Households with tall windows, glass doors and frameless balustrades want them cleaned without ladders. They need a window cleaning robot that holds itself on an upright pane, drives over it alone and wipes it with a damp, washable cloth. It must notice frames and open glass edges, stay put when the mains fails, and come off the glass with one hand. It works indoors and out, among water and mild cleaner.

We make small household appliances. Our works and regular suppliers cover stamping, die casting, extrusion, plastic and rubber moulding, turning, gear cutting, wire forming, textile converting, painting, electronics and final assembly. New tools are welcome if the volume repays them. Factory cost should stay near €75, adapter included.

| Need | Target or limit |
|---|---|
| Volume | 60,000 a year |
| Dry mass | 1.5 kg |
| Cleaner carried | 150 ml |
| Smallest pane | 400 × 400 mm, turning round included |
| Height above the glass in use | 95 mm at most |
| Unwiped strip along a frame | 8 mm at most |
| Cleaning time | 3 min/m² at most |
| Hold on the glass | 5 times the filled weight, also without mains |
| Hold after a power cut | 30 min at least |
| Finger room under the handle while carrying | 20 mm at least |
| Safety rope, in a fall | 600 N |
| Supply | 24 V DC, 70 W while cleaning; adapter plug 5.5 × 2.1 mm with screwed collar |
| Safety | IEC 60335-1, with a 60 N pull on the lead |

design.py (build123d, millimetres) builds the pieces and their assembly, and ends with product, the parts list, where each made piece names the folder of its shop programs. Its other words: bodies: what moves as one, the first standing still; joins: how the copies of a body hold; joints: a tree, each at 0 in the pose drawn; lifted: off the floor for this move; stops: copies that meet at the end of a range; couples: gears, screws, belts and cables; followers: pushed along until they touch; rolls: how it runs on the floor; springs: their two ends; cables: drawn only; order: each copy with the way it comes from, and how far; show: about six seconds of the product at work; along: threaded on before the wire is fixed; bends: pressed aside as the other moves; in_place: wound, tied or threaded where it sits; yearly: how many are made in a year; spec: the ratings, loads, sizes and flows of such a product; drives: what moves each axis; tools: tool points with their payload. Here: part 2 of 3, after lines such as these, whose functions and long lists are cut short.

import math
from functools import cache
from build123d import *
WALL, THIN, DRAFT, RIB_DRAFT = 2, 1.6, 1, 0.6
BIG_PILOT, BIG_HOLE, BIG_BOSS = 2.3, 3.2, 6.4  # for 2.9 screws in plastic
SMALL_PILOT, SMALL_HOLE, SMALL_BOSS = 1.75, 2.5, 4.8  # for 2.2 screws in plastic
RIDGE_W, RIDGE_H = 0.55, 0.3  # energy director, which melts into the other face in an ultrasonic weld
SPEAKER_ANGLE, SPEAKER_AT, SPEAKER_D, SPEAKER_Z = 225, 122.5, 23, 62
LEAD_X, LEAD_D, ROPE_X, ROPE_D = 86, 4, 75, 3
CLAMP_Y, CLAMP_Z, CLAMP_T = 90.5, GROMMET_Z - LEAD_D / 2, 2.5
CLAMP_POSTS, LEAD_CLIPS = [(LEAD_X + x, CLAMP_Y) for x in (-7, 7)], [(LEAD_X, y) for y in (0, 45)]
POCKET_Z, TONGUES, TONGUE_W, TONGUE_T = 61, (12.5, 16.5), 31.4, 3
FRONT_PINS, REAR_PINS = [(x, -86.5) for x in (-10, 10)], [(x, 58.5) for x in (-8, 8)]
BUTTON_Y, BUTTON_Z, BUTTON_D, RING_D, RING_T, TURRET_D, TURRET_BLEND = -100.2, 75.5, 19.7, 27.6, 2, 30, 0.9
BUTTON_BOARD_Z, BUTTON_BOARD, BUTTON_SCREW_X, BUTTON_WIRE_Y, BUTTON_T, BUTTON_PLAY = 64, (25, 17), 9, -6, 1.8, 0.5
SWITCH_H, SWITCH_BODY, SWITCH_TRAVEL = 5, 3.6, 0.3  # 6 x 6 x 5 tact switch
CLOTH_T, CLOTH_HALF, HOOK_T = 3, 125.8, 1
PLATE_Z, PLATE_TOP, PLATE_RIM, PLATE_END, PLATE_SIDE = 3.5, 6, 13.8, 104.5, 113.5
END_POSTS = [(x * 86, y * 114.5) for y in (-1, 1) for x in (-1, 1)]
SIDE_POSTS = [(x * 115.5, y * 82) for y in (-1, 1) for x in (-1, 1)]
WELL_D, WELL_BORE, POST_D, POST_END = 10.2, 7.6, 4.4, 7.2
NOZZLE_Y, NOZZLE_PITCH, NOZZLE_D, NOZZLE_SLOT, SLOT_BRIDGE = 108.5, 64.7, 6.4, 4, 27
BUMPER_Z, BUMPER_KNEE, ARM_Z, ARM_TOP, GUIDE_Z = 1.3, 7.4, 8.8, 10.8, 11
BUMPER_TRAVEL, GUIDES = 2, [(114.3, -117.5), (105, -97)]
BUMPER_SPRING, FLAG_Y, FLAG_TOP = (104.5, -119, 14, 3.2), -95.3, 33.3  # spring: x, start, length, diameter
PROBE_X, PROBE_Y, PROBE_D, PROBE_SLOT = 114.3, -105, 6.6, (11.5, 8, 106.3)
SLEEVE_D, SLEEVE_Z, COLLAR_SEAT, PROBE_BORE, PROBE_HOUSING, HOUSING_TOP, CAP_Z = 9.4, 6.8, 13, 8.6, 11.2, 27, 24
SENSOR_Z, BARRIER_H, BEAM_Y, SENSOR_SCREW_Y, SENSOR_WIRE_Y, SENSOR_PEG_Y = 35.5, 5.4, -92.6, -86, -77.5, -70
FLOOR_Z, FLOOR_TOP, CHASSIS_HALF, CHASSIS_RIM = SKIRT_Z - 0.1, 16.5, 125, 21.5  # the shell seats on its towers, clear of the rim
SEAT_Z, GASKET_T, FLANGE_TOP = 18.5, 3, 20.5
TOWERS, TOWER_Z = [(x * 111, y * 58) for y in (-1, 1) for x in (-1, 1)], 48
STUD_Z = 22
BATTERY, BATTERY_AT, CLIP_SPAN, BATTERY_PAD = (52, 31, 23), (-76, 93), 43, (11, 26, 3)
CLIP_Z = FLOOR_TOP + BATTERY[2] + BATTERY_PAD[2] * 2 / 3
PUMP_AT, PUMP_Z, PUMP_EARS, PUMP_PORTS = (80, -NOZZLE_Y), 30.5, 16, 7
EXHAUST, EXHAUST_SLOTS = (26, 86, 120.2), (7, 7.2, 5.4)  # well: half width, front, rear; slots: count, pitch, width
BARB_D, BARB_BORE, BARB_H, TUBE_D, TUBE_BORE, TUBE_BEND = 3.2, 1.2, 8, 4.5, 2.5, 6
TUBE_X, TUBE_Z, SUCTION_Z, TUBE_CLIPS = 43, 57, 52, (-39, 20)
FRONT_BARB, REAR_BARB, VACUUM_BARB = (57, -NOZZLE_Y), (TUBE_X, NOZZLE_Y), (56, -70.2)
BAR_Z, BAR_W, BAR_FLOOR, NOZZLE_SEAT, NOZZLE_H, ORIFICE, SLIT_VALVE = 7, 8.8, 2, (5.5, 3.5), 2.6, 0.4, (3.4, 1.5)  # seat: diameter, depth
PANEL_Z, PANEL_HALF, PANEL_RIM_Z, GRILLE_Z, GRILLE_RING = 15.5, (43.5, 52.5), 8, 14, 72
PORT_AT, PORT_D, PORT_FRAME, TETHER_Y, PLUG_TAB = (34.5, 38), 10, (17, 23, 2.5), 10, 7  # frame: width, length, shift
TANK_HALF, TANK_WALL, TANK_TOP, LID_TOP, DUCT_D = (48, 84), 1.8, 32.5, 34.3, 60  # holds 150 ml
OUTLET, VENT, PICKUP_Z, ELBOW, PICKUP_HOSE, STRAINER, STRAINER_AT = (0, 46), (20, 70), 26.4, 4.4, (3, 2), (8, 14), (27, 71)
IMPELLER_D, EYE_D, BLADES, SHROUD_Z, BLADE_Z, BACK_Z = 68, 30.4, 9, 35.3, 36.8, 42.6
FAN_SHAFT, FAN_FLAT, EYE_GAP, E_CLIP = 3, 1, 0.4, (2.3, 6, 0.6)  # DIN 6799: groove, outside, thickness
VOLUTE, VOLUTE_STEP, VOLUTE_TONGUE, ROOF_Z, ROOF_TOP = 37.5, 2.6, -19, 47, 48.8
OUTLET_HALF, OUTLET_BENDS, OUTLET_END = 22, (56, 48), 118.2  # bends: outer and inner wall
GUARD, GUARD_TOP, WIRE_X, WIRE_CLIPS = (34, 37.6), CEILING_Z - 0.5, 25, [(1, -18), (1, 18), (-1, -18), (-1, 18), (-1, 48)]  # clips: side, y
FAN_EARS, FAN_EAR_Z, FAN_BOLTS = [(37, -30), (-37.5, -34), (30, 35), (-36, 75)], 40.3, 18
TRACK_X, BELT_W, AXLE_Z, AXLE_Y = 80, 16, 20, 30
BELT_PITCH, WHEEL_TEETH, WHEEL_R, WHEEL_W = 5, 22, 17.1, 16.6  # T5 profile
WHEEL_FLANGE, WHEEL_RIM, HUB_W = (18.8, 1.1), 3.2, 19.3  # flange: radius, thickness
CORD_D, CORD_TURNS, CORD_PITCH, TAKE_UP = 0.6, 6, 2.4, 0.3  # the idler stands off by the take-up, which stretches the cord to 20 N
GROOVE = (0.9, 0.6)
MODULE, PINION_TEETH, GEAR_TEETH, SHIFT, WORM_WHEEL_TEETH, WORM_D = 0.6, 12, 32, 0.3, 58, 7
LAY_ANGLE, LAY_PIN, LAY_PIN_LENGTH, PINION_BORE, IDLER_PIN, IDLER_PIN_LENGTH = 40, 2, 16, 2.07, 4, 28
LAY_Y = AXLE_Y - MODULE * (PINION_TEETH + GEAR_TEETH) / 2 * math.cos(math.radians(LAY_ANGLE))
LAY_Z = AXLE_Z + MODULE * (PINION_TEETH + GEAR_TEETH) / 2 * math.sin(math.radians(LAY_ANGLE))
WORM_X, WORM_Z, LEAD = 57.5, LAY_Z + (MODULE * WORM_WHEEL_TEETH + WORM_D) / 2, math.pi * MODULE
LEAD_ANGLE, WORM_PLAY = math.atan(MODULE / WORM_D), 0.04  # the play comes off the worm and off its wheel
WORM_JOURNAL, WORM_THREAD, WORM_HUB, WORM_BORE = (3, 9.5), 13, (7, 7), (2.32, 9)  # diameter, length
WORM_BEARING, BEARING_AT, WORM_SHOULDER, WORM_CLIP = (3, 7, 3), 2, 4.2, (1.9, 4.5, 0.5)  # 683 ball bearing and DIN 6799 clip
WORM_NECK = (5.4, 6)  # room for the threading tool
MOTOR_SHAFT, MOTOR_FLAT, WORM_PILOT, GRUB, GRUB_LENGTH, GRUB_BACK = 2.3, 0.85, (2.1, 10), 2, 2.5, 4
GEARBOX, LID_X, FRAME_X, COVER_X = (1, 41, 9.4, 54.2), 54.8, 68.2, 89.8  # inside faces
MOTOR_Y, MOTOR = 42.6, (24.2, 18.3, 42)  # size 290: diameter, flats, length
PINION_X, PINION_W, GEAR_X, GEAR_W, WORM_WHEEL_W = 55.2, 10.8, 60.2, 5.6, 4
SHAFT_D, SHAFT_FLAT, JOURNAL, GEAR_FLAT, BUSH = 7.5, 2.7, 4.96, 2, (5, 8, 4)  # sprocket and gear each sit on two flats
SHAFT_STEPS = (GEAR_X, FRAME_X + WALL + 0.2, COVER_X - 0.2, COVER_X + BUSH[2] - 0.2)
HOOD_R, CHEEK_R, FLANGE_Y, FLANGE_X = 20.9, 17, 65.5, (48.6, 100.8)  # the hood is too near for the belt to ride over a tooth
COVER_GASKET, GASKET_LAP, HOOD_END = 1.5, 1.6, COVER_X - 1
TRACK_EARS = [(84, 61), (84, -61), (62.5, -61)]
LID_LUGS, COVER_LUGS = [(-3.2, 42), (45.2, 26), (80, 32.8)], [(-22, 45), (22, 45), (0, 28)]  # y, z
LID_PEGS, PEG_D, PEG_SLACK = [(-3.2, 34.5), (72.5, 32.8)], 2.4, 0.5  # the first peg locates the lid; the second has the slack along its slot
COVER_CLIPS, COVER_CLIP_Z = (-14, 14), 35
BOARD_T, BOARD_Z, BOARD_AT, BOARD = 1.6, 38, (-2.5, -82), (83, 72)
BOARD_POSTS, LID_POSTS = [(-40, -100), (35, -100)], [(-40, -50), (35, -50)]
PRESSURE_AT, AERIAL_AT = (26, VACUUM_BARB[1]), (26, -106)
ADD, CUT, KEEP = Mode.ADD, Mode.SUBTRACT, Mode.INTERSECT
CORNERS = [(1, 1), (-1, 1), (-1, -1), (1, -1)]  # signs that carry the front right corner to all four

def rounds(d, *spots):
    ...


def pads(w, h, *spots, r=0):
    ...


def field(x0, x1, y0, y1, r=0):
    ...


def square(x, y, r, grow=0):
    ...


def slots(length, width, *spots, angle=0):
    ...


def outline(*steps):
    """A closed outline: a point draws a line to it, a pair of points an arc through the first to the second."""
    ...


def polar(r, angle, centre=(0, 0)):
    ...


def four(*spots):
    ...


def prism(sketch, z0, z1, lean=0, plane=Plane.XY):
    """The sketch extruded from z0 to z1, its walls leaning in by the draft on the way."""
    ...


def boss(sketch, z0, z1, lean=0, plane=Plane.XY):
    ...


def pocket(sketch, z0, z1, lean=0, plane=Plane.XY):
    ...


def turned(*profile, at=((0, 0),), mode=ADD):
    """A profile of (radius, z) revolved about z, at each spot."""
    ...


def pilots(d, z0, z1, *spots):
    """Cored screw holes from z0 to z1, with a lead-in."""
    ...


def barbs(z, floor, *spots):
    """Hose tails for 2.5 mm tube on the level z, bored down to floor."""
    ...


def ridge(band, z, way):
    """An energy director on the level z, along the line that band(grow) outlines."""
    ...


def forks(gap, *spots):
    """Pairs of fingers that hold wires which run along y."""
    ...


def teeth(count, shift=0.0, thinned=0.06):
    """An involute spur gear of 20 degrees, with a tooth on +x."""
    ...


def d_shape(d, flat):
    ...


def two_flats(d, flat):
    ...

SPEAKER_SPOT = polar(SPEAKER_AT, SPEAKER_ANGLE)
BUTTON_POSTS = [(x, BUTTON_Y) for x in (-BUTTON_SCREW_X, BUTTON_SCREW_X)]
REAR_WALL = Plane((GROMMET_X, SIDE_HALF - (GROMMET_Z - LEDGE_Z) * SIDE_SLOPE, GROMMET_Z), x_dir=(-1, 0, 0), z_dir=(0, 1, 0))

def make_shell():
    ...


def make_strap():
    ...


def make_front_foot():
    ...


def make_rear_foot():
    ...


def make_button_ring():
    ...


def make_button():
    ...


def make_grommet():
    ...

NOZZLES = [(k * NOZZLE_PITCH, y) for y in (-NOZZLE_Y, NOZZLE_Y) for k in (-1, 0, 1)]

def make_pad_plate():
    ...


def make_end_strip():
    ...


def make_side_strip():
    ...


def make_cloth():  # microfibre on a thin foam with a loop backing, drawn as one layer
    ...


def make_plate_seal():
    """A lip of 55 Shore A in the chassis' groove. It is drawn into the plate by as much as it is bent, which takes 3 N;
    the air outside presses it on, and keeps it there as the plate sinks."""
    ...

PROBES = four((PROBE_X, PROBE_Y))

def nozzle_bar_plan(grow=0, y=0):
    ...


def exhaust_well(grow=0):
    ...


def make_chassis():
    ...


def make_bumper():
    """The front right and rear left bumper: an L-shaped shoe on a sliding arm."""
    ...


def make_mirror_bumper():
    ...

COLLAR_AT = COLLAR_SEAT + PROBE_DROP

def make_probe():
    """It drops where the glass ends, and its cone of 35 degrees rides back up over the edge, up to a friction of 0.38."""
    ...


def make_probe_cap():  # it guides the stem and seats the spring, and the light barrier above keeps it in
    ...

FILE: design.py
def make_tank_lid():
    with BuildPart() as p:
        boss(square(*TANK_HALF, 6, -0.15) + exhaust_well(THIN) + pads(2 * (EXHAUST[0] + THIN), 10, (0, TANK_HALF[1])), TANK_TOP, LID_TOP)
        boss(square(*TANK_HALF, 6, -TANK_WALL - 0.1) - square(*TANK_HALF, 6, -TANK_WALL - 1.3) + (rounds(DUCT_D + 2.4) - rounds(DUCT_D - 0.1)), TANK_TOP, TANK_TOP - 1.5, 3)
        ridge(lambda grow: square(*TANK_HALF, 6, grow - 1), TANK_TOP, -1)
        ridge(lambda grow: rounds(DUCT_D - 2 + 2 * grow), TANK_TOP, -1)
        boss(volute(TANK_WALL + 1.1) - volute(TANK_WALL + 0.08), LID_TOP, LID_TOP + 1.5, 6)  # it centres the fan housing and laps its seam
        boss(pads(7.2, 2.6, *[(TUBE_X, y) for y in TUBE_CLIPS]), LID_TOP, TUBE_Z + 3.5, RIB_DRAFT)
        pocket(pads(TUBE_D - 0.1, 4, *[(TUBE_X, y) for y in TUBE_CLIPS]), TUBE_Z + 3.5, SUCTION_Z - TUBE_D / 2, RIB_DRAFT)
        boss(rounds(SMALL_BOSS, *FAN_EARS), LID_TOP, FAN_EAR_Z, DRAFT)
        pilots(SMALL_PILOT, FAN_EAR_Z, LID_TOP, *FAN_EARS)
        boss(rounds(SMALL_BOSS, *LID_POSTS), LID_TOP, BOARD_Z, DRAFT)
        boss(rounds(SMALL_BOSS - 0.6, *LID_POSTS), TANK_TOP, TANK_TOP - 2)
        pilots(SMALL_PILOT, BOARD_Z, TANK_TOP - 0.5, *LID_POSTS)
        boss(rounds(BARB_D + 2.6, OUTLET), TANK_TOP, PICKUP_Z + ELBOW / 2, DRAFT)
        barbs(LID_TOP, TANK_TOP, OUTLET)
        r, mouth = (BARB_D - 0.16) / 2, PICKUP_Z + ELBOW / 2  # the pickup's elbow is pressed in
        turned((0, mouth), (r + 0.3, mouth), (r, mouth + 0.5), (r, TANK_TOP), (0, TANK_TOP), at=[OUTLET], mode=CUT)
        pocket(field(-OUTLET_HALF, OUTLET_HALF, EXHAUST[1] + 2, OUTLET_END, 1), TANK_TOP, LID_TOP)
        pocket(rounds(EYE_D + 2.9 + 2 * EYE_GAP) + rounds(2.2, VENT) + rounds(1.2, *[polar(2.9, a, VENT) for a in (0, 120, 240)]), TANK_TOP, LID_TOP)
    return p.part


def make_fill_plug():
    r, neck = PORT_D / 2 + 0.15, SEAT_Z + TANK_WALL - PANEL_Z
    with BuildPart() as p:
        boss(pads(PORT_FRAME[0] - 3, PORT_FRAME[1] - 3, (0, PORT_FRAME[2]), r=1.5), 0, -1.6)
        turned((0, 0), (r, 0), (r, neck), (r + 0.2, neck + 0.3), (r - 0.7, neck + 1.5), (r - 1.8, neck + 1.5), (r - 2, 0.4), (0, 0.4))
        turned((0, 0), (1.45, 0), (1.45, TANK_WALL), (1.65, TANK_WALL + 0.3), (0.8, TANK_WALL + 2), (0, TANK_WALL + 2), at=[(0, TETHER_Y)])
        boss(pads(10, 2.2, (0, -6), r=0.5), -1.6, -1.6 - PLUG_TAB, DRAFT)
    return p.part


def make_nozzle_bar():
    with BuildPart() as p:
        boss(nozzle_bar_plan(), FLOOR_Z, BAR_Z, DRAFT)
        pocket(nozzle_bar_plan(-THIN), FLOOR_Z, BAR_Z + BAR_FLOOR, DRAFT)
        ridge(lambda grow: nozzle_bar_plan(grow - THIN / 2), FLOOR_Z, 1)
        seats, (d, depth) = [(x, 0) for x, _ in NOZZLES[:3]], NOZZLE_SEAT
        boss(pads(d + 3, BAR_W, *seats) & nozzle_bar_plan(-1), BAR_Z + 1, BAR_Z + depth + 1.3)
        turned((0, BAR_Z), (d / 2 + 0.25, BAR_Z), (d / 2, BAR_Z + 0.5), (d / 2, BAR_Z + depth), (0.7, BAR_Z + depth), (0.7, FLOOR_Z), (0, FLOOR_Z), at=seats, mode=CUT)
    return p.part


def make_nozzle():
    """A plug that pulls out for cleaning. It holds a slit valve against dripping, and its orifice meters the dose:
    at 25 ml/min it takes 11 kPa, against 2.5 kPa between the highest and the lowest nozzle, so the six differ by 6 % each way."""
    r, plug, top = NOZZLE_D / 2, NOZZLE_SEAT[0] / 2 + 0.05, NOZZLE_SEAT[1]
    seat, floor, tip = SLIT_VALVE[0] / 2 + 0.1, top - SLIT_VALVE[1] * 0.8, 0.5 - NOZZLE_H
    with BuildPart() as p:
        turned((ORIFICE / 2, tip), (1.7, -NOZZLE_H), (r - 0.4, -NOZZLE_H), (r - 0.05, 0.4 - NOZZLE_H), (r, 0), (plug, 0), (plug, top - 0.5), (plug - 0.2, top),
               (seat + 0.05, top), (seat, floor), (0.9, floor), (0.8, tip + 1.2), (ORIFICE / 2, tip + 0.5))
    return p.part


# ---- Fan
def volute(grow=0):
    """Three arcs that widen clockwise from the tongue, then the duct, which swings over at 45 degrees to end above the exhaust well."""
    r, e = [VOLUTE + grow + k * VOLUTE_STEP for k in range(4)], VOLUTE_STEP / 2
    centres = [(e, -e), (-e, -e), (-e, e)]
    tongue, side, half, mitre = VOLUTE_TONGUE + grow, -e - r[2], OUTLET_HALF + grow, grow * math.tan(math.pi / 8)
    outer, inner = OUTLET_BENDS[0] + mitre, OUTLET_BENDS[1] - mitre
    top = lambda x: (x, centres[0][1] + math.sqrt(r[0] ** 2 - (x - e) ** 2))
    return outline(top(tongue), (polar(r[0], 60, centres[0]), polar(r[0], 0, centres[0])), (polar(r[1], -45, centres[1]), polar(r[1], -90, centres[1])),
                   (polar(r[2], -135, centres[2]), polar(r[2], 180, centres[2])), (side, outer), (-half, outer - half - side), (-half, OUTLET_END + grow),
                   (half, OUTLET_END + grow), (half, inner + half - tongue), (tongue, inner))


def fan_ears():
    return sum((slots(13, 7, polar(math.hypot(x, y) - 3, math.degrees(math.atan2(y, x))), angle=math.degrees(math.atan2(y, x))) for x, y in FAN_EARS), Sketch())


def make_fan_housing():
    with BuildPart() as p:
        boss(volute(TANK_WALL), LID_TOP, ROOF_TOP, DRAFT)
        boss(fan_ears(), FAN_EAR_Z, FAN_EAR_Z + WALL)
        # the guard and the clips reach to the shell's ceiling, so that no wire gets out of its clip or onto the rotor; the slots cool the motor
        guard = rounds(GUARD[1]) - rounds(GUARD[0]) - field(-6, 6, -GUARD[1], 0) - [field(0, GUARD[1], -1.5, 1.5).rotate(Axis.Z, a) for a in range(-30, 240, 60)]
        boss(guard + forks(5.6, *[(side * WIRE_X, y) for side, y in WIRE_CLIPS]), ROOF_TOP, GUARD_TOP, RIB_DRAFT)
        pocket(volute(), LID_TOP, ROOF_Z, DRAFT)
        pocket(rounds(SMALL_HOLE, *FAN_EARS), FAN_EAR_Z, FAN_EAR_Z + WALL)
        pocket(rounds(9.1) + rounds(2.8, *[polar(FAN_BOLTS / 2, a) for a in (90, 210, 330)]), ROOF_Z, ROOF_TOP)
    return p.part


def blades(thickness, short=0):
    inner, outer = EYE_D / 2 + 0.6, IMPELLER_D / 2 - 0.4
    side = lambda t, s: polar(r := inner + t * (outer - inner), 70 * t - 20 * t * t + s * math.degrees(thickness / 2 / r))  # swept back by 50 degrees
    blade = outline(side(short, -1), (side(0.5, -1), side(1 - short, -1)), side(1 - short, 1), (side(0.5, 1), side(short, 1)))
    return Sketch([blade.rotate(Axis.Z, k * 360 / BLADES).face() for k in range(BLADES)])


def make_impeller():
    with BuildPart() as p:
        turned((0, BLADE_Z), (2.6, BLADE_Z), (3.2, BLADE_Z + 0.6), (3.4, BACK_Z - 1.2), (5, BACK_Z), (IMPELLER_D / 2, BACK_Z), (IMPELLER_D / 2, BACK_Z + THIN), (0, BACK_Z + THIN))
        boss(blades(1.9), BACK_Z, BLADE_Z - 0.3, DRAFT)
        boss(blades(RIDGE_W, 0.05), BLADE_Z - 0.3, BLADE_Z - 0.3 - RIDGE_H, 15)
        pocket(d_shape(FAN_SHAFT - 0.06, FAN_FLAT - 0.03), BLADE_Z, BACK_Z + THIN)
        turned((0, BACK_Z + 1.1), (FAN_SHAFT / 2 - 0.03, BACK_Z + 1.1), (FAN_SHAFT / 2 + 0.4, BACK_Z + THIN), (0, BACK_Z + THIN), mode=CUT)
    return p.part


def make_shroud():
    with BuildPart() as p:
        turned((EYE_D / 2, TANK_TOP + 0.3), (EYE_D / 2 + 1.4, TANK_TOP + 0.3), (EYE_D / 2 + 1.5, SHROUD_Z), (IMPELLER_D / 2, SHROUD_Z), (IMPELLER_D / 2, BLADE_Z), (EYE_D / 2 + 0.07, BLADE_Z))
        pocket(blades(1.9), BACK_Z, BLADE_Z - 0.3, DRAFT)  # shallow seats that locate the blades for welding
    return p.part


# ---- Clamps
def make_battery_clip():
    half, top = BATTERY[1] / 2, CLIP_Z
    with BuildPart() as p:
        boss(field(-half - 2.3, half + 2.3, STUD_Z, top + THIN) + field(-CLIP_SPAN / 2 - 3.5, CLIP_SPAN / 2 + 3.5, STUD_Z, STUD_Z + WALL), -10, 10, plane=Plane.YZ)
        add(prism(pads(12, 2 * half + 4.6), STUD_Z, top + THIN, DRAFT)[0].fuse(*prism(pads(12, CLIP_SPAN + 7, r=3), STUD_Z, STUD_Z + WALL)), mode=KEEP)
        pocket(pads(20, 2 * half + 0.8), STUD_Z, top, DRAFT)
        pocket(rounds(SMALL_HOLE, (0, -CLIP_SPAN / 2), (0, CLIP_SPAN / 2)), STUD_Z, STUD_Z + WALL)
    return p.part


def make_battery_pad():
    with BuildPart() as p:
        extrude(pads(*BATTERY_PAD[:2], r=1), BATTERY_PAD[2])
    return p.part


def make_cord_clamp():
    (x0, y), (x1, _) = CLAMP_POSTS
    with BuildPart() as p:
        boss(slots(x1 - x0 + 11, 11, (LEAD_X, y)), CLAMP_Z, CLAMP_Z - CLAMP_T, DRAFT)
        boss(pads(5, 1.4, (LEAD_X, y - 3.5), (LEAD_X, y + 3.5)), CLAMP_Z, CLAMP_Z + 0.6, 20)
        pocket(rounds(BIG_HOLE, *CLAMP_POSTS), CLAMP_Z, CLAMP_Z - CLAMP_T)
    return p.part


# ---- Track module: sketches are side views (y, z), extruded across x
AXLE, IDLER, LAY = (AXLE_Y, AXLE_Z), (-AXLE_Y - TAKE_UP, AXLE_Z), (LAY_Y, LAY_Z)
SIDE = Plane.YZ
WORM_START = LAY_Y - WORM_THREAD / 2 - WORM_JOURNAL[1]
BEARING_Y, LAY_PIN_END = WORM_START + BEARING_AT, FRAME_X + 0.5 - LAY_PIN_LENGTH
MOTOR_AXIS = Plane((WORM_X, 0, WORM_Z), x_dir=(1, 0, 0), z_dir=(0, 1, 0))


def gear_room(grow=0):
    y0, y1, z0, z1 = GEARBOX
    return field(y0 - grow, y1 + grow, z0 - grow, AXLE_Z + 12, 9 + grow) + field(y0 - grow, y1 + grow, AXLE_Z + 1, z1 + grow, 1 + grow)


def motor_room(grow=0):
    return field(MOTOR_Y - 0.1 - grow, MOTOR_Y + MOTOR[2] + 0.1 + grow, WORM_Z - MOTOR[0] / 2 - 0.1 - grow, WORM_Z + MOTOR[0] / 2 + 0.1 + grow, 0.2 + grow if grow else 0)


def lid_lugs():
    front, middle, rear = LID_LUGS
    level = [(y + 0.9, z) for y, z in (front, LID_PEGS[0])] + [(middle[0] - 0.9, middle[1])]
    return slots(7, 5.2, *level) + slots(7, 5.2, *[(y, z + 0.9) for y, z in (rear, LID_PEGS[1])], angle=90)


def worm_rib(inset=0):
    """The block that seats the worm's bearing."""
    return field(GEARBOX[0] - THIN + inset, BEARING_Y + WORM_BEARING[2] + 1.2 - inset, WORM_Z - WORM_BEARING[1] / 2 - 1.4 + inset, GEARBOX[3] + THIN - inset)


def flange(y0=-FLANGE_Y, y1=FLANGE_Y):
    return field(y0, y1, SEAT_Z, FLANGE_TOP)


def hood(grow=0, low=SEAT_Z):
    return slots(2 * (AXLE_Y + HOOD_R + grow), 2 * (HOOD_R + grow), (0, AXLE_Z)) & field(-100, 100, low, 100)


def cover_lugs():
    return slots(7, 5.2, *[(y, z - 0.9) for y, z in COVER_LUGS[:2]], angle=90)


def cheek():
    return slots(2 * (AXLE_Y + CHEEK_R), 2 * CHEEK_R, (0, AXLE_Z)) + hood(THIN) + flange() + cover_lugs()


def gasket_face():
    """The cover's joint face: it laps over the hood, the flange and the two upper lugs."""
    return hood(THIN + GASKET_LAP) + field(-FLANGE_Y, FLANGE_Y, SEAT_Z, FLANGE_TOP + GASKET_LAP) + rounds(SMALL_BOSS + 2 * GASKET_LAP + 0.4, *COVER_LUGS[:2])


def bush_seat():
    """A bore with six ribs that the bush crushes."""
    return rounds(BUSH[1] + 0.04, AXLE) - rounds(1.2, *[polar(BUSH[1] / 2 + 0.55, a, AXLE) for a in range(0, 360, 60)])


def motor_bores():
    """The half seats for the motor's two bosses and for the worm's bearing, whose outer ring lies between two shoulders."""
    pocket(rounds(WORM_BEARING[1]), BEARING_Y - 0.02, BEARING_Y + WORM_BEARING[2] + 0.02, plane=MOTOR_AXIS)
    pocket(rounds(WORM_BEARING[1] - 1.4), WORM_START - 1, WORM_START + WORM_JOURNAL[1] - 1, plane=MOTOR_AXIS)
    pocket(rounds(6.3), GEARBOX[1] - 1, MOTOR_Y + 1, plane=MOTOR_AXIS)
    pocket(rounds(6.3), MOTOR_Y + MOTOR[2] - 1, MOTOR_Y + MOTOR[2] + 3, plane=MOTOR_AXIS)


def side_pilots(x0, x1, spots):
    way = math.copysign(0.5, x1 - x0)
    pocket(rounds(SMALL_PILOT + 0.1, *spots), x0, x1, RIB_DRAFT, SIDE)
    pocket(rounds(SMALL_PILOT + 0.7, *spots), x0, x0 + way, 35, SIDE)


def make_track_frame():
    outer = FRAME_X + WALL
    box = gear_room(THIN) + motor_room(THIN) + lid_lugs()
    with BuildPart() as p:
        boss(cheek() + box, FRAME_X, outer, RIB_DRAFT, SIDE)
        boss(box + flange() - (gear_room() - worm_rib()) - motor_room(), FRAME_X, WORM_X, RIB_DRAFT, SIDE)
        boss(hood(THIN) + flange() + cover_lugs() - hood(0, 0) + rounds(SMALL_BOSS + 0.6, COVER_LUGS[2]), FRAME_X, HOOD_END, RIB_DRAFT, SIDE)
        boss(rounds(SMALL_BOSS - 0.2, *COVER_LUGS), HOOD_END, COVER_X, plane=SIDE)  # stops that limit the gasket's squeeze
        boss(field(-9, 9, 4.5, 6.5, 0.9), outer, COVER_X - 1, RIB_DRAFT, SIDE)  # shoe that backs the belt between the wheels
        boss(pads(1.6, 19, (MOTOR_Y + 6, WORM_Z), (MOTOR_Y + MOTOR[2] - 6, WORM_Z)), FRAME_X, WORM_X + MOTOR[1] / 2, DRAFT, SIDE)
        boss(rounds(BUSH[1] + 3.2, AXLE) + rounds(LAY_PIN + 3, LAY), FRAME_X, outer - BUSH[2], DRAFT, SIDE)
        boss(rounds(IDLER_PIN + 3.4, IDLER), FRAME_X, FRAME_X - 4, DRAFT, SIDE)
        pocket(bush_seat(), outer, outer - BUSH[2], plane=SIDE)
        pocket(rounds(IDLER_PIN + 0.04, IDLER), outer, FRAME_X - 2.5, plane=SIDE)  # both pins are shut in between blind holes
        pocket(rounds(LAY_PIN + 0.04, LAY), outer - BUSH[2], FRAME_X + 0.5, plane=SIDE)
        for d, spot, x, way in ((BUSH[1], AXLE, outer, -1), (IDLER_PIN, IDLER, outer, -1), (LAY_PIN, LAY, outer - BUSH[2], 1)):
            pocket(rounds(d + 0.6, spot), x, x + way * 0.4, 45, SIDE)
        pocket(worm_rib(THIN), outer, WORM_X + WORM_BEARING[1] / 2 + THIN, DRAFT, SIDE)
        side_pilots(WORM_X, FRAME_X - 1, LID_LUGS)
        pocket(rounds(PEG_D + 0.1, LID_PEGS[0]) + slots(PEG_D + PEG_SLACK, PEG_D + 0.1, LID_PEGS[1]), WORM_X, FRAME_X - 1, RIB_DRAFT, SIDE)
        side_pilots(COVER_X, COVER_X - 10, COVER_LUGS)
        motor_bores()
        boss(rounds(BIG_BOSS, *TRACK_EARS), SEAT_Z, FLANGE_TOP)
        pocket(rounds(BIG_HOLE, *TRACK_EARS), SEAT_Z, FLANGE_TOP)
    return p.part

def make_gear_lid():
    y0, y1, _, z1 = GEARBOX
    worm_room = lambda grow: field(y0 - grow, y1 + grow, WORM_Z - 4.8 - grow, z1 + grow, 1 + grow)
    worm_floor, motor_floor = WORM_X - 4.7, WORM_X - MOTOR[1] / 2
    with BuildPart() as p:
        boss(gear_room(THIN), WORM_X, LID_X - THIN, RIB_DRAFT, SIDE)
        boss(worm_room(THIN), WORM_X, worm_floor - THIN, RIB_DRAFT, SIDE)
        boss(motor_room(THIN), WORM_X, motor_floor - THIN, RIB_DRAFT, SIDE)
        boss(flange(y0 - 8, y1 + 8), WORM_X, FLANGE_X[0], RIB_DRAFT, SIDE)
        boss(lid_lugs(), WORM_X, WORM_X - WALL, plane=SIDE)
        boss(rounds(PEG_D, *LID_PEGS), WORM_X, WORM_X + 2, plane=SIDE)
        boss(rounds(PEG_D, *LID_PEGS), WORM_X + 2, WORM_X + 2.6, 35, SIDE)
        boss(rounds(LAY_PIN + 3, LAY), LID_X - THIN, LAY_PIN_END - 1.4, DRAFT, SIDE)
        pocket(gear_room() - worm_rib(), WORM_X, LID_X, RIB_DRAFT, SIDE)
        pocket(worm_room(0) - worm_rib(), WORM_X, worm_floor, RIB_DRAFT, SIDE)
        pocket(motor_room(), WORM_X, motor_floor, RIB_DRAFT, SIDE)
        boss(rounds(LAY_PIN + 3, LAY), LID_X, PINION_X - 0.15, plane=SIDE)
        pocket(rounds(LAY_PIN + 0.04, LAY), PINION_X, LAY_PIN_END - 0.1, plane=SIDE)
        pocket(rounds(LAY_PIN + 0.8, LAY), PINION_X - 0.15, PINION_X - 0.55, 45, SIDE)
        pocket(rounds(SMALL_HOLE, *LID_LUGS), WORM_X, WORM_X - WALL, plane=SIDE)
        motor_bores()
    return p.part


def make_track_cover():
    outer, end = COVER_X + WALL, COVER_X + BUSH[2]
    with BuildPart() as p:
        boss(cheek() + gasket_face(), COVER_X, outer, plane=SIDE)
        boss(flange(), outer, FLANGE_X[1], RIB_DRAFT, SIDE)
        boss(rounds(BUSH[1] + 3.2, AXLE) + rounds(IDLER_PIN + 3.4, IDLER), outer, end + THIN, DRAFT, SIDE)
        boss(pads(4, THIN, *[(y, COVER_CLIP_Z + side * 2.7) for y in COVER_CLIPS for side in (-1, 1)]), outer, outer + 6, RIB_DRAFT, SIDE)  # clips for a corner's wires
        pocket(bush_seat() + rounds(IDLER_PIN + 0.04, IDLER), COVER_X, end, plane=SIDE)
        pocket(rounds(BUSH[1] + 0.6, AXLE) + rounds(IDLER_PIN + 0.8, IDLER), COVER_X, COVER_X + 0.4, 45, SIDE)
        pocket(rounds(SMALL_HOLE, *COVER_LUGS), COVER_X, outer, plane=SIDE)
    return p.part


def make_cover_gasket():
    with BuildPart() as p:
        extrude(gasket_face() - hood(0, 0) - rounds(SMALL_BOSS - 0.2, *COVER_LUGS[:2]), COVER_GASKET)
    return p.part


def flange_section(inner, way):
    """A wheel's flange, which flares away from the belt."""
    (r, t), face = WHEEL_FLANGE, WHEEL_W / 2
    return [(radius, way * z) for radius, z in ((inner, face), (WHEEL_R + 0.5, face), (r, face + 0.25), (r, face + t), (inner, face + t))]


def belt_wheel(bore, hub):
    """A T5 wheel about z: a toothed rim with a flange on its inner side, a web in the middle and a hub that takes the side load."""
    steps = []
    for k in range(WHEEL_TEETH):
        at = lambda r, across: polar(r, 90 + k * 360 / WHEEL_TEETH + math.degrees(across / r))
        steps += [at(WHEEL_R, -1.45), at(WHEEL_R - 1.45, -0.85), at(WHEEL_R - 1.45, 0.85), at(WHEEL_R, 1.45), (at(WHEEL_R, math.pi * WHEEL_R / WHEEL_TEETH), at(WHEEL_R, 2 * math.pi * WHEEL_R / WHEEL_TEETH - 1.45))]
    with BuildPart() as p:
        boss(outline(*steps), -WHEEL_W / 2, WHEEL_W / 2, 0.5)
        turned(*flange_section(0, -1))
        for way, face in ((1, WHEEL_W / 2), (-1, WHEEL_W / 2 + WHEEL_FLANGE[1])):
            pocket(rounds(2 * (WHEEL_R - WHEEL_RIM)), way * face, way * WALL / 2, DRAFT)
            boss(hub, way * WALL / 2, way * HUB_W / 2, RIB_DRAFT)
        pocket(bore, -HUB_W / 2, HUB_W / 2)
        for end in (0, -1):
            face = p.faces().sort_by(Axis.Z)[end]
            chamfer(face.inner_wires()[0].edges(), 0.4, 1.7, reference=face)
    return p.part


def make_sprocket():  # the two flats bear 10 MPa at the rated torque and 17 at the peak
    return belt_wheel(two_flats(SHAFT_D + 0.04, SHAFT_FLAT + 0.02), two_flats(SHAFT_D + 4.8, SHAFT_FLAT + 2.8))


def make_idler():
    return belt_wheel(rounds(IDLER_PIN + 0.2), rounds(IDLER_PIN + 4.4))


def make_wheel_flange():  # it goes on after the belt; its spigot is 0.2 tight, as a shear joint for welding
    inner, spigot, face = WHEEL_R - WHEEL_RIM - 1.2, WHEEL_R - WHEEL_RIM + 0.1, WHEEL_W / 2
    with BuildPart() as p:
        turned(*flange_section(inner, 1))
        turned((inner, face), (spigot, face), (spigot, face - 1), (spigot - 0.5, face - 1.8), (inner, face - 1.8))
    return p.part


def belt_stations():
    """Where each tooth of the belt lies: the point inside it on the line of centres, and its outward direction."""
    run = round(2 * AXLE_Y / BELT_PITCH)
    half = [(AXLE_Y - k * BELT_PITCH, 90) for k in range(run)] + [(-AXLE_Y, 90 + k * 360 / WHEEL_TEETH) for k in range(WHEEL_TEETH // 2)]
    return [Pos(s * x, 0) * Rot(0, 0, a + 90 - 90 * s) for s in (1, -1) for x, a in half]


def make_belt_cord():  # one winding on the mould's core, drawn as square rings with a cross thread
    loop = slots(2 * (AXLE_Y + WHEEL_R + CORD_D), 2 * (WHEEL_R + CORD_D)) - slots(2 * (AXLE_Y + WHEEL_R), 2 * WHEEL_R)
    first = -(CORD_TURNS - 1) * CORD_PITCH / 2
    with BuildPart() as p:
        for k in range(CORD_TURNS):
            boss(loop, first + k * CORD_PITCH - CORD_D / 2, first + k * CORD_PITCH + CORD_D / 2)
        boss(pads(CORD_D, CORD_D, (BELT_PITCH / 2, WHEEL_R + CORD_D / 2)), first, -first)
    return p.part


def make_belt():
    tooth = outline((WHEEL_R + 0.3, -1.2), (WHEEL_R + 0.3, 1.2), (WHEEL_R - 0.3, 1.2), (WHEEL_R - 1.2, 0.8), (WHEEL_R - 1.2, -0.8), (WHEEL_R - 0.3, -1.2))
    groove = field(AXLE_Z - GROOVE[1], AXLE_Z + 1, -GROOVE[0] / 2, GROOVE[0] / 2)
    with BuildPart() as p:
        with BuildSketch():
            SlotCenterToCenter(2 * AXLE_Y, 2 * AXLE_Z)
            SlotCenterToCenter(2 * AXLE_Y, 2 * WHEEL_R, mode=CUT)
            with Locations(*belt_stations()):
                add(tooth)
                add(groove, mode=CUT)
        extrude(amount=BELT_W / 2, both=True)
        add(make_belt_cord(), mode=CUT)
    return p.part


def make_output_shaft():
    a, b, c, d = (x - GEAR_X for x in SHAFT_STEPS)
    r = JOURNAL / 2
    with BuildPart() as p:
        turned((0, a), (r - 0.4, a), (r, a + 0.4), (r, b), (SHAFT_D / 2, b), (SHAFT_D / 2, c - 0.3), (SHAFT_D / 2 - 0.3, c), (r, c), (r, d - 0.4), (r - 0.4, d), (0, d))
        for side in (1, -1):
            pocket(field(-SHAFT_D, SHAFT_D, side * SHAFT_FLAT, side * SHAFT_D), b, c)
            pocket(field(-SHAFT_D, SHAFT_D, side * GEAR_FLAT, side * SHAFT_D), a, GEAR_W)
    return p.part


def make_output_gear():
    with BuildPart() as p:
        extrude(teeth(GEAR_TEETH, -SHIFT).rotate(Axis.Z, 180 - LAY_ANGLE + 180 / GEAR_TEETH) - two_flats(JOURNAL - 0.03, GEAR_FLAT - 0.015), GEAR_W)
    return p.part


def pinion_plan(thinned=0.06):
    return teeth(PINION_TEETH, SHIFT, thinned).rotate(Axis.Z, -LAY_ANGLE)


def make_pinion():  # its teeth run on into the worm wheel as a spline
    with BuildPart() as p:
        extrude(pinion_plan() - rounds(PINION_BORE), PINION_W)
    return p.part


def make_worm_wheel(toothed=True):  # right-hand helical teeth at the worm's lead angle
    root = MODULE * (WORM_WHEEL_TEETH / 2 - 1.25)
    twist = math.degrees(WORM_WHEEL_W * math.tan(LEAD_ANGLE) / (MODULE * WORM_WHEEL_TEETH / 2)) * toothed
    rim = teeth(WORM_WHEEL_TEETH, thinned=WORM_PLAY) if toothed else rounds(MODULE * (WORM_WHEEL_TEETH + 2))
    with BuildPart() as p:
        loft([Pos(0, 0, way * WORM_WHEEL_W / 2) * rim.rotate(Axis.Z, 90 + way * twist / 2).face() for way in (-1, 1)], ruled=True)
        pocket(pinion_plan(0.1).scale(0.992), -WORM_WHEEL_W / 2, WORM_WHEEL_W / 2)
        for way in (1, -1):
            pocket(rounds(2 * root - 3.6) - rounds(12.4), way * WORM_WHEEL_W / 2, way * 0.9, 3)
    return p.part


WORM_TIP, WORM_ROOT = WORM_D / 2 + MODULE, WORM_D / 2 - 1.25 * MODULE
WORM_GAP = LEAD / 2 + WORM_PLAY - 2 * (WORM_D / 2 - WORM_ROOT) * math.tan(math.radians(20))  # the groove's width at its root
WORM_STEPS = (WORM_JOURNAL[1], WORM_JOURNAL[1] + WORM_THREAD, WORM_JOURNAL[1] + WORM_THREAD + WORM_NECK[1] + WORM_HUB[1])
WORM_GROOVE = WORM_JOURNAL[1] + WORM_THREAD / 2 - 4 * LEAD  # where the groove starts, on +y


def make_worm():  # single start, right hand
    a, b, c = WORM_STEPS
    r, hub, flank = WORM_JOURNAL[0] / 2, WORM_HUB[0] / 2, WORM_GAP / 2 + (WORM_TIP + 0.1 - WORM_ROOT) * math.tan(math.radians(20))
    section = (Plane.XZ * outline((WORM_ROOT, -WORM_GAP / 2), (WORM_TIP + 0.1, -flank), (WORM_TIP + 0.1, flank), (WORM_ROOT, WORM_GAP / 2))).face()
    turn = Solid.sweep(section, Wire([Edge.make_helix(LEAD, LEAD, WORM_D / 2)]), is_frenet=True)
    with BuildPart() as p:
        boss(rounds(2 * WORM_TIP), a, b)
        for k in range(-1, 9):
            add(Pos(0, 0, WORM_GROOVE + k * LEAD) * Rot(0, 0, 90) * turn, mode=CUT)
        neck, collar = WORM_NECK[0] / 2, b + WORM_NECK[1]
        seat, shoulder = BEARING_AT + WORM_BEARING[2], WORM_SHOULDER / 2
        turned((0, 0), (r - 0.3, 0), (r, 0.3), (r, seat), (shoulder, seat), (shoulder, a + 1), (neck, a + 1), (neck, collar), (hub, collar), (hub, c - 0.3), (hub - 0.3, c), (0, c))
        pocket(rounds(WORM_SHOULDER) - rounds(WORM_CLIP[0]), BEARING_AT - WORM_CLIP[2] - 0.1, BEARING_AT)
        tip, pilot = WORM_BORE[0] / 2, WORM_PILOT[0] / 2
        turned((0, c), (tip + 0.3, c), (tip, c - 0.3), (tip, c - WORM_BORE[1]), (pilot, c - WORM_BORE[1]), (pilot, c - WORM_PILOT[1]), (0, c - WORM_PILOT[1] - 0.6 * pilot), mode=CUT)
        pocket(rounds(GRUB, (0, c - GRUB_BACK)), -hub, hub, plane=Plane.YZ)
    return p.part


# ---- Boards
SERIES = {"PH": (2, 0.8, 4.5, 6, 8), "XH": (2.5, 0.95, 5.7, 7, 9.8)}  # JST: pitch, hole, depth, height of the socket, and with its plug
PIN_HOLE = SERIES["PH"][1]
SOCKETS = {  # series, ways, middle, angle of the row. Supply, battery, fan and pump each have a size that fits nowhere else
    "supply": ("XH", 4, (34.5, -60.5), 90), "battery": ("XH", 5, (-16.5, -50.5), 0), "fan": ("XH", 6, (1.5, -50.5), 0), "pump": ("XH", 2, (34.5, -109.5), 90),
    "right motor": ("PH", 6, (19, -50.5), 0), "left motor": ("PH", 6, (-39.5, -70), 90), "speaker": ("PH", 2, (-28, -113.5), 0), "button": ("PH", 4, (14, -113.5), 0),
    "front right": ("PH", 4, (34.5, -91), 90), "front left": ("PH", 4, (-39.5, -110), 90), "rear left": ("PH", 4, (-30.5, -50.5), 0), "rear right": ("PH", 4, (34.5, -79.5), 90)}
PLUGS = {"Two way plug": ("PH", 2), "Four way plug": ("PH", 4), "Six way plug": ("PH", 6), "Pump plug": ("XH", 2), "Supply plug": ("XH", 4), "Battery plug": ("XH", 5), "Fan plug": ("XH", 6)}
BARRIERS, BARRIER_PINS = (0, BEAM_Y - PROBE_Y), [(x * 2.3, y * 1.1) for x in (-1, 1) for y in (-1, 1)]
SENSOR_BOARD = (8.8, SENSOR_PEG_Y + 3 - PROBE_Y)


def row(ways, spot=(0, 0), angle=0, series="PH"):
    return [polar((k - (ways - 1) / 2) * SERIES[series][0], angle, spot) for k in range(ways)]


def on_board(spot):
    return spot[0] - BOARD_AT[0], spot[1] - BOARD_AT[1]


def make_main_board():
    with BuildPart() as p:
        with BuildSketch():
            RectangleRounded(*BOARD, 2)
            add(rounds(SMALL_HOLE, *map(on_board, BOARD_POSTS + LID_POSTS)), mode=CUT)
            add(rounds(PIN_HOLE, on_board(AERIAL_AT)), mode=CUT)
            for series, ways, spot, angle in SOCKETS.values():
                add(rounds(SERIES[series][1], *row(ways, on_board(spot), angle, series)), mode=CUT)
        extrude(amount=BOARD_T)
    return p.part


def make_button_board():
    with BuildPart() as p:
        extrude(pads(*BUTTON_BOARD, r=2) - rounds(SMALL_HOLE, (-BUTTON_SCREW_X, 0), (BUTTON_SCREW_X, 0)) - rounds(PIN_HOLE, *row(4, (0, BUTTON_WIRE_Y))), BOARD_T)
    return p.part


def make_corner_board():
    width, length = SENSOR_BOARD
    with BuildPart() as p:
        with BuildSketch():
            add(rounds(width) + field(-width / 2, width / 2, 0, length))
            add(rounds(SMALL_HOLE, (0, SENSOR_SCREW_Y - PROBE_Y)) + rounds(2.2, (0, SENSOR_PEG_Y - PROBE_Y)), mode=CUT)
            add(rounds(PIN_HOLE, *row(4, (0, SENSOR_WIRE_Y - PROBE_Y)), *[(x, y + at) for x, y in BARRIER_PINS for at in BARRIERS]), mode=CUT)
        extrude(amount=BOARD_T)
    return p.part


# ---- Springs: wire, outside diameter, active coils, free length, fitted length
PLATE_SPRING = (0.7, 12, 3, 14.5, FLOOR_Z - PLATE_TOP)
PROBE_SPRING = (0.35, 5.6, 9, 13, CAP_Z - COLLAR_AT - 1.5)
PUSH_SPRING = (0.35, BUMPER_SPRING[3], 13, 17.5, BUMPER_SPRING[2])
SWITCH_TOP = BUTTON_BOARD_Z + BOARD_T + SWITCH_BODY
BUTTON_SPRING = (0.35, 5.6, 3, 6.5, BUTTON_Z - BUTTON_T - SWITCH_TOP)


def make_spring(wire, outer, coils, free, fitted):  # drawn as the room that its coils take
    with BuildPart() as p:
        extrude(rounds(outer) - rounds(outer - 2 * wire), fitted)
    return p.part


def make_plate_spring():
    return make_spring(*PLATE_SPRING)


def make_probe_spring():
    return make_spring(*PROBE_SPRING)


def make_bumper_spring():
    return make_spring(*PUSH_SPRING)


def make_button_spring():
    return make_spring(*BUTTON_SPRING)


# ---- Bought parts
def make_screw(d, length, head, high, point=0.8):
    with BuildPart() as p:
        turned((0, -length), (d / 2 * (1 - point), -length), (d / 2, point * d - length), (d / 2, 0), (head / 2, 0), (head / 2, high * 0.55), (head / 3, high), (0, high))
        pocket(pads(d, d / 4) + pads(d / 4, d), high, high * 0.4)
    return p.part


def make_set_screw():
    with BuildPart() as p:
        turned((0, -GRUB_LENGTH), (GRUB * 0.38, -GRUB_LENGTH), (GRUB / 2, GRUB * 0.12 - GRUB_LENGTH), (GRUB / 2, 0), (0, 0))
        with BuildSketch():
            RegularPolygon(0.45, 6, major_radius=False)
        extrude(amount=-0.8, mode=CUT)
    return p.part


def make_pin(d, length):
    with BuildPart() as p:
        turned((0, 0), (d * 0.4, 0), (d / 2, d / 10), (d / 2, length - d / 10), (d * 0.4, length), (0, length))
    return p.part


def make_e_clip(groove, outer, thickness):
    with BuildPart() as p:
        extrude(rounds(outer) - rounds(groove) - field(0, outer, -0.42 * groove, 0.42 * groove), thickness)
    return p.part


def make_bearing_ring(bore, outer):
    with BuildPart() as p:
        extrude(rounds(outer) - rounds(bore), WORM_BEARING[2])
    return p.part


def make_slit_valve():  # its slit is drawn open
    with BuildPart() as p:
        extrude(rounds(SLIT_VALVE[0]) - rounds(0.9), SLIT_VALVE[1])
    return p.part


def make_bush():
    bore, outer, length = BUSH
    with BuildPart() as p:
        turned((bore / 2, 0), (outer / 2 - 0.3, 0), (outer / 2, 0.3), (outer / 2, length - 0.3), (outer / 2 - 0.3, length), (bore / 2, length))
    return p.part


def make_track_motor():
    """A flat 290 can with its Hall board and socket; the shaft points to -z."""
    d, flats, length = MOTOR
    with BuildPart() as p:
        boss(rounds(d) & pads(flats, d), 0, length)
        boss(rounds(6.2), -1.7, length + 2.4)
        boss(pads(flats, 20, r=3), length + 2.4, length + 3.6)
        boss(pads(11, 3.6, (0, 7.8)), length + 3.6, length + 8.6)
        pocket(rounds(15.4), 3, length - 4)
        pocket(rounds(MOTOR_SHAFT + 0.06), -1.7, length + 3.6)
    return p.part


def make_track_rotor():
    front, back = WORM_START + WORM_STEPS[2] - WORM_BORE[1] - MOTOR_Y, MOTOR[2] + 4  # the shaft bottoms in the worm
    r = MOTOR_SHAFT / 2
    with BuildPart() as p:
        turned((0, front), (r - 0.2, front), (r, front + 0.2), (r, 3.1), (7.4, 3.1), (7.4, MOTOR[2] - 10.5), (2.5, MOTOR[2] - 10.5), (2.5, MOTOR[2] - 4.1), (r, MOTOR[2] - 4.1), (r, back), (5, back), (5, back + 2.5), (0, back + 2.5))
        pocket(field(MOTOR_FLAT, MOTOR_SHAFT, -r, r), front, -3.5)
    return p.part


def make_fan_stator():
    with BuildPart() as p:
        turned((1.55, -1.5), (4.5, -1.5), (4.5, 0), (16, 0), (16, 3.6), (4.5, 3.6), (4.5, 5.4), (11.2, 5.4), (11.2, 10.6), (4.5, 10.6), (4.5, 11.6), (1.55, 11.6))
        boss(pads(9, 5, (0, -17.5)), 0.4, 3.6)
        pocket(rounds(2.5, *[polar(FAN_BOLTS / 2, a) for a in (90, 210, 330)]), 0, 3.6)
    return p.part


def make_fan_rotor():
    hub, low = BLADE_Z - ROOF_TOP, BLADE_Z - ROOF_TOP - 2
    with BuildPart() as p:
        turned((0, low), (FAN_SHAFT / 2 - 0.3, low), (FAN_SHAFT / 2, low + 0.3), (FAN_SHAFT / 2, 11.8), (11.7, 11.8), (11.7, 4.6), (14, 4.6), (14, 12.4), (13, 13.4), (0, 13.4))
        pocket(rounds(FAN_SHAFT + 1) - rounds(E_CLIP[0]), hub - E_CLIP[2] - 0.04, hub)
        pocket(field(-FAN_SHAFT, FAN_SHAFT, FAN_FLAT, FAN_SHAFT), low, BACK_Z + 1.1 - ROOF_TOP)
        pocket(rounds(4, *[polar(8, a) for a in range(0, 360, 60)]), 11.8, 13.4)
    return p.part


PUMP_HEAD = Plane.XZ  # the head's axis lies along y, the motor toward +y
PUMP_TAIL, PUMP_BARB_Z = 33, 9.5


def make_pump():  # its diaphragm and valves are drawn as a plain passage
    foot = STUD_Z - PUMP_Z
    way = Wire([Line((PUMP_PORTS, 0, PUMP_BARB_Z), (PUMP_PORTS, 0, 0)), ThreePointArc((PUMP_PORTS, 0, 0), (0, 0, -PUMP_PORTS), (-PUMP_PORTS, 0, 0)), Line((-PUMP_PORTS, 0, 0), (-PUMP_PORTS, 0, PUMP_BARB_Z))])
    with BuildPart() as p:
        boss(rounds(21) + field(-10.5, 10.5, 0, PUMP_BARB_Z, 1), 5, -6, plane=PUMP_HEAD)
        boss(pads(16, 13), -6, -12, plane=PUMP_HEAD)
        boss(two_flats(15.5, 6), -12, -PUMP_TAIL + 2, plane=PUMP_HEAD)
        boss(pads(8, 4), -PUMP_TAIL + 2, -PUMP_TAIL, plane=PUMP_HEAD)
        boss(slots(2 * PUMP_EARS + 7, 7, (0, 9)), foot, foot + WALL)
        boss(pads(12, 9, (0, 10)), foot, -4)
        pocket(rounds(SMALL_HOLE, (-PUMP_EARS, 9), (PUMP_EARS, 9)), foot, foot + WALL)
        barbs(PUMP_BARB_Z, PUMP_BARB_Z - 1, (-PUMP_PORTS, 0), (PUMP_PORTS, 0))
        add(Solid.sweep((Pos(PUMP_PORTS, 0, PUMP_BARB_Z) * rounds(1.6)).face(), way), mode=CUT)
        pocket(rounds(9), 5, -2.6, plane=PUMP_HEAD)
        pocket(rounds(2.06), 0, -12, plane=PUMP_HEAD)
    return p.part


def make_pump_rotor():
    with BuildPart() as p:
        boss(rounds(2), 4, -11.9, plane=PUMP_HEAD)
        boss(rounds(6, (0, 1)), 3, -2.5, plane=PUMP_HEAD)  # the eccentric that works the diaphragm
    return p.part


def make_battery():
    with BuildPart() as p:
        boss(pads(*BATTERY[:2], r=2), 0, BATTERY[2])
        fillet(p.edges().group_by(Axis.Z)[-1], 1.5)
    return p.part


def make_speaker():
    r = SPEAKER_D / 2
    with BuildPart() as p:
        turned((0, -1.6), (r - 1.5, -0.5), (r - 1.5, 0), (r, 0), (r, -2.6), (6.5, -3.4), (6.5, -5), (0, -5))
    return p.part


def make_switch():
    with BuildPart() as p:
        boss(pads(6, 6), 0, SWITCH_BODY)
        pocket(rounds(3.6), SWITCH_BODY, 2 - SWITCH_TRAVEL)
    return p.part


def make_switch_stem():
    with BuildPart() as p:
        boss(rounds(3.5), 2, SWITCH_H)
    return p.part


def make_barrier():
    with BuildPart() as p:
        boss(pads(6.4, 4.2), 0, BARRIER_H)
        pocket(pads(3, 4.2), 1.4, BARRIER_H)
        boss(rounds(PIN_HOLE - 0.1, *BARRIER_PINS), 0, -BOARD_T - 0.6)
    return p.part


def make_pressure_sensor():
    with BuildPart() as p:
        boss(pads(7, 7), 0, 2.6)
        turned((0.6, 2.6), (1.5, 2.6), (1.5, 5), (1.7, 5), (1.3, 6.8), (0.6, 6.8))
    return p.part


def make_socket(series, ways):
    pitch, hole, depth, high, mated = SERIES[series]
    width = (ways + 1) * pitch
    with BuildPart() as p:
        boss(pads(width, depth), 0, high)
        boss(pads(width - 1.2, depth - 1.1) + pads(1.4, depth - 0.1), high, mated)
        boss(rounds(hole - 0.1, *row(ways, series=series)), 0, -BOARD_T - 1.2)
    return p.part


def make_aerial():  # drawn as the room that its coils take
    with BuildPart() as p:
        turned((0, -BOARD_T - 1), (0.35, -BOARD_T - 1), (0.35, 1.5), (2.5, 1.5), (2.5, 22), (1.9, 22), (1.9, 2.1), (0, 2.1))
    return p.part


def make_elbow():
    """Its stem points up into the tank's lid, and its tail to the rear."""
    rear, half = -Plane.XZ, ELBOW / 2
    with BuildPart() as p:
        boss(pads(ELBOW, ELBOW), -half, half)
        boss(rounds(BARB_D - 0.1), half, TANK_TOP - PICKUP_Z - 0.4)
        boss(rounds(PICKUP_HOSE[1] + 0.3), half, half + 4.5, plane=rear)
        pocket(rounds(1.7), -1, ELBOW * 2)
        pocket(rounds(1.4), 0, ELBOW * 2, plane=rear)
    return p.part


def make_strainer():  # its hose tail points to -z; the mesh over its mouth is not drawn
    r, length, tail = STRAINER[0] / 2, STRAINER[1], PICKUP_HOSE[1] / 2 + 0.15
    with BuildPart() as p:
        turned((0.75, -4), (tail - 0.15, -4), (tail, -3), (tail, 0.2), (r - 1.5, 0.2), (r, 2), (r, length - 0.8), (r - 0.8, length), (r - 1.6, length), (r - 1.6, length - 2), (0.75, length - 3))
    return p.part


def make_vent_valve():
    with BuildPart() as p:
        turned((0, -1.2), (2, -1), (4.2, -0.4), (4.2, 0), (1.2, 0), (1.2, LID_TOP - TANK_TOP), (1.5, LID_TOP - TANK_TOP + 0.3), (0.7, LID_TOP - TANK_TOP + 2.5), (0, LID_TOP - TANK_TOP + 2.5))
    return p.part


TEE_ARM = 7.5


def make_tee():
    with BuildPart() as p:
        for plane in (Plane.YZ, -Plane.YZ, -Plane.XY):
            boss(rounds(BARB_D - 0.2), 0, TEE_ARM - 2.5, plane=plane)
            boss(rounds(BARB_D + 0.2), TEE_ARM - 2.5, TEE_ARM, 9, plane)
        boss(pads(4.6, 4.6), -2.3, 2.3)
        for plane, start in ((Plane.YZ, -TEE_ARM), (Plane.XY.rotated((180, 0, 0)), -1)):
            pocket(rounds(1.6), start, TEE_ARM, plane=plane)
    return p.part


def make_tube(*corners, size=(TUBE_D, TUBE_BORE)):
    with BuildPart() as p:
        with BuildLine() as way:
            FilletPolyline(*corners, radius=TUBE_BEND) if len(corners) > 2 else Line(*corners)
        with BuildSketch(Plane(corners[0], z_dir=Vector(corners[1]) - Vector(corners[0]))):
            Circle(size[0] / 2)
            Circle(size[1] / 2, mode=CUT)
        sweep(path=way.wire())
    return p.part


TEE = (*FRONT_BARB, TUBE_Z)
INLET, DELIVERY, PUMP_TOP = (PUMP_AT[0] + PUMP_PORTS, PUMP_AT[1]), (PUMP_AT[0] - PUMP_PORTS, PUMP_AT[1]), PUMP_Z + PUMP_BARB_Z + 0.5
TUBES = {
    "Suction tube": [(*OUTLET, LID_TOP + 0.5), (*OUTLET, SUCTION_Z), (TUBE_X, OUTLET[1], SUCTION_Z), (TUBE_X, -50, SUCTION_Z), (INLET[0], -66, SUCTION_Z), (INLET[0], -90, 55), (*INLET, 55), (*INLET, PUMP_TOP)],
    "Delivery tube": [(*DELIVERY, PUMP_TOP), (*DELIVERY, TUBE_Z), (TEE[0] + 2.5, *TEE[1:])],
    "Front tube": [(*FRONT_BARB, TUBE_Z - 2.5), (*FRONT_BARB, FLOOR_TOP + 0.5)],
    "Rear tube": [(TEE[0] - 2.5, *TEE[1:]), (REAR_BARB[0], *TEE[1:]), (*REAR_BARB, TUBE_Z), (*REAR_BARB, FLOOR_TOP + 0.5)],
    "Vacuum tube": [(*VACUUM_BARB, FLOOR_TOP + 0.5), (*VACUUM_BARB, 52.4), (*PRESSURE_AT, 52.4), (*PRESSURE_AT, BOARD_Z + BOARD_T + 2.8)]}
# The strainer's weight swings the soft pickup hose to the low wall, whether the robot heads up the pane or across it either way.
STRAINER_Z = SEAT_Z + TANK_WALL + STRAINER[0] / 2 + 0.1
PICKUP = [(OUTLET[0], OUTLET[1] + ELBOW / 2 + 0.2, PICKUP_Z), (OUTLET[0], OUTLET[1] + 14, PICKUP_Z), (STRAINER_AT[0] / 2, STRAINER_AT[1] - 5, STRAINER_Z), (*STRAINER_AT, STRAINER_Z)]
STRAINER_WAY = (Vector(PICKUP[-1]) - Vector(PICKUP[-2])).normalized()
CONNECTOR_AT, CONNECTOR_D = (-30, 164), 12  # the adapter and its long cable are left out
HOOK_AT, HOOK, LOOP_R = (32, 146), (9, 4.5, 31, 4), 8  # snap hook: radius of each end, their distance, wire


def make_connector():
    """The lead's inline socket, 5.5 x 2.1 with a threaded collar; the lead enters at z = 0."""
    r = CONNECTOR_D / 2
    with BuildPart() as p:
        turned((0, 0), (3, 0), (3.6, 9), (r, 13), (r, 32), (5, 32), (5, 39), (2.8, 39), (2.8, 30), (1, 30), (1, 38), (0, 38))
        for z in (1.5, 4, 6.5):  # ribbed bend relief
            pocket(rounds(CONNECTOR_D) - rounds(LEAD_D + 1), z, z + 1)
        pocket(rounds(CONNECTOR_D + 1) - rounds(CONNECTOR_D - 1), 20, 21)
        pocket(rounds(CONNECTOR_D + 1) - rounds(CONNECTOR_D - 1), 24, 25)
    return p.part


def make_snap_hook():
    """A pear-shaped hook with its gate on the slanting side; the long safety rope is left out."""
    big, small, span, d = HOOK
    slant = 2 * math.degrees(math.atan((big - small) / span))
    ends = [(0, big + d / 2), (-span, small + d / 2)]
    nose, hinge = polar(big, 90 + slant, ends[0]), polar(small, 90 + slant, ends[1])
    with BuildPart() as p:
        with BuildLine(Plane.XZ) as way:
            ThreePointArc(nose, polar(big, 0, ends[0]), (0, d / 2))
            Line((0, d / 2), (-span, d / 2))
            ThreePointArc((-span, d / 2), polar(small, 180, ends[1]), hinge)
        with BuildSketch(Plane(way.wire() @ 0, z_dir=way.wire() % 0)):
            Circle(d / 2)
        sweep(path=way.wire())
        gate = Plane((hinge[0], 0, hinge[1]), z_dir=(nose[0] - hinge[0], 0, nose[1] - hinge[1]))
        boss(rounds(d + 1), -0.5, span + 0.5, plane=gate)
    return p.part


# ---- Where the copies stand
def across(x, spot, way=1):
    """A place on the right track module with z along +x, or with way = -1 along -x."""
    return Pos(x, *spot) * SIDE.location * Rot(90 - 90 * way, 0, 0)


def upward(z, spots):
    return [Pos(*spot, z) * Rot(180, 0, 0) for spot in spots]


def downward(z, spots):
    return [Pos(*spot, z) for spot in spots]


def both(*places):
    return [Rot(0, 0, turn) * place for turn in (0, 180) for place in places]


def at_corners(x, y, z, turn=Rot(0, 0, 0)):
    return [Pos(sx * x, sy * y, z) * Rot(0, 0, 90 - 90 * sy) * turn for sx, sy in CORNERS]


FACE_DOWN = Rot(0, 180, 0)
BOARD_TOP = BOARD_Z + BOARD_T


def sockets(plug):
    return [Pos(*spot, BOARD_TOP) * Rot(0, 0, angle) for series, ways, spot, angle in SOCKETS.values() if (series, ways) == PLUGS[plug]]


if __name__ == "__main__":
    long_screw, short_screw, collar_screw = make_screw(2.9, 9.5, 5.5, 2.4), make_screw(2.2, 6.5, 4.2, 1.8), make_screw(2.2, 7.5, 6.4, 1.6)
    bumper, mirror_bumper, bush = make_bumper(), make_mirror_bumper(), make_bush()

    def copies(piece, places):
        return [place * piece for place in places]

    def plugs(name):
        return copies(make_socket(*PLUGS[name]), sockets(name))

    assembly = Compound(children=[
        make_chassis(),  # Chassis-1
        make_shell(),  # Shell-1
        make_strap(),  # Strap-1
        make_front_foot(),  # Front foot-1
        make_rear_foot(),  # Rear foot-1
        *copies(long_screw, upward(POCKET_Z - WALL, FRONT_PINS + REAR_PINS)),  # Handle screw
        Pos(0, BUTTON_Y, BUTTON_Z - RING_T) * make_button_ring(),  # Button ring-1
        Pos(0, BUTTON_Y, BUTTON_Z) * make_button(),  # Button-1
        Pos(0, BUTTON_Y, BUTTON_BOARD_Z) * make_button_board(),  # Button board-1
        Pos(0, BUTTON_Y, BUTTON_BOARD_Z + BOARD_T) * make_switch(),  # Switch-1
        Pos(0, BUTTON_Y, BUTTON_BOARD_Z + BOARD_T) * make_switch_stem(),  # Switch stem-1
        Pos(0, BUTTON_Y, SWITCH_TOP) * make_button_spring(),  # Button spring-1
        *copies(short_screw, downward(BUTTON_BOARD_Z + BOARD_T, BUTTON_POSTS)),  # Button screw
        Pos(*SPEAKER_SPOT, SPEAKER_Z) * make_speaker(),  # Speaker-1
        REAR_WALL.location * make_grommet(),  # Grommet-1
        *copies(long_screw, upward(TOWER_Z - WALL, TOWERS)),  # Shell screw
        make_pad_plate(),  # Pad plate-1
        *copies(make_end_strip(), both(Pos(0, 0, CLOTH_T))),  # End strip
        *copies(make_side_strip(), both(Pos(0, 0, CLOTH_T))),  # Side strip
        make_cloth(),  # Cloth-1
        make_plate_seal(),  # Plate seal-1
        *copies(make_plate_spring(), downward(PLATE_TOP, END_POSTS)),  # Plate spring

        *copies(collar_screw, upward(POST_END, END_POSTS + SIDE_POSTS)),  # Plate screw
        *copies(bumper, both(Pos())),  # Bumper
        *copies(mirror_bumper, both(Pos())),  # Mirror bumper
        *copies(collar_screw, upward(ARM_Z - 0.1, four(*GUIDES))),  # Bumper screw
        *copies(make_bumper_spring(), at_corners(*BUMPER_SPRING[:2], ARM_TOP + BUMPER_SPRING[3] / 2 + 0.2, Rot(-90, 0, 0))),  # Bumper spring
        *copies(make_probe(), downward(0, PROBES)),  # Probe
        *copies(make_probe_spring(), downward(COLLAR_AT + 1.5, PROBES)),  # Probe spring
        *copies(make_probe_cap(), downward(0, PROBES)),  # Probe cap
        *copies(make_corner_board(), at_corners(PROBE_X, PROBE_Y, SENSOR_Z + BOARD_T, FACE_DOWN)),  # Corner board
        *copies(make_barrier(), [place for y in (PROBE_Y, BEAM_Y) for place in at_corners(PROBE_X, y, SENSOR_Z, FACE_DOWN)]),  # Light barrier
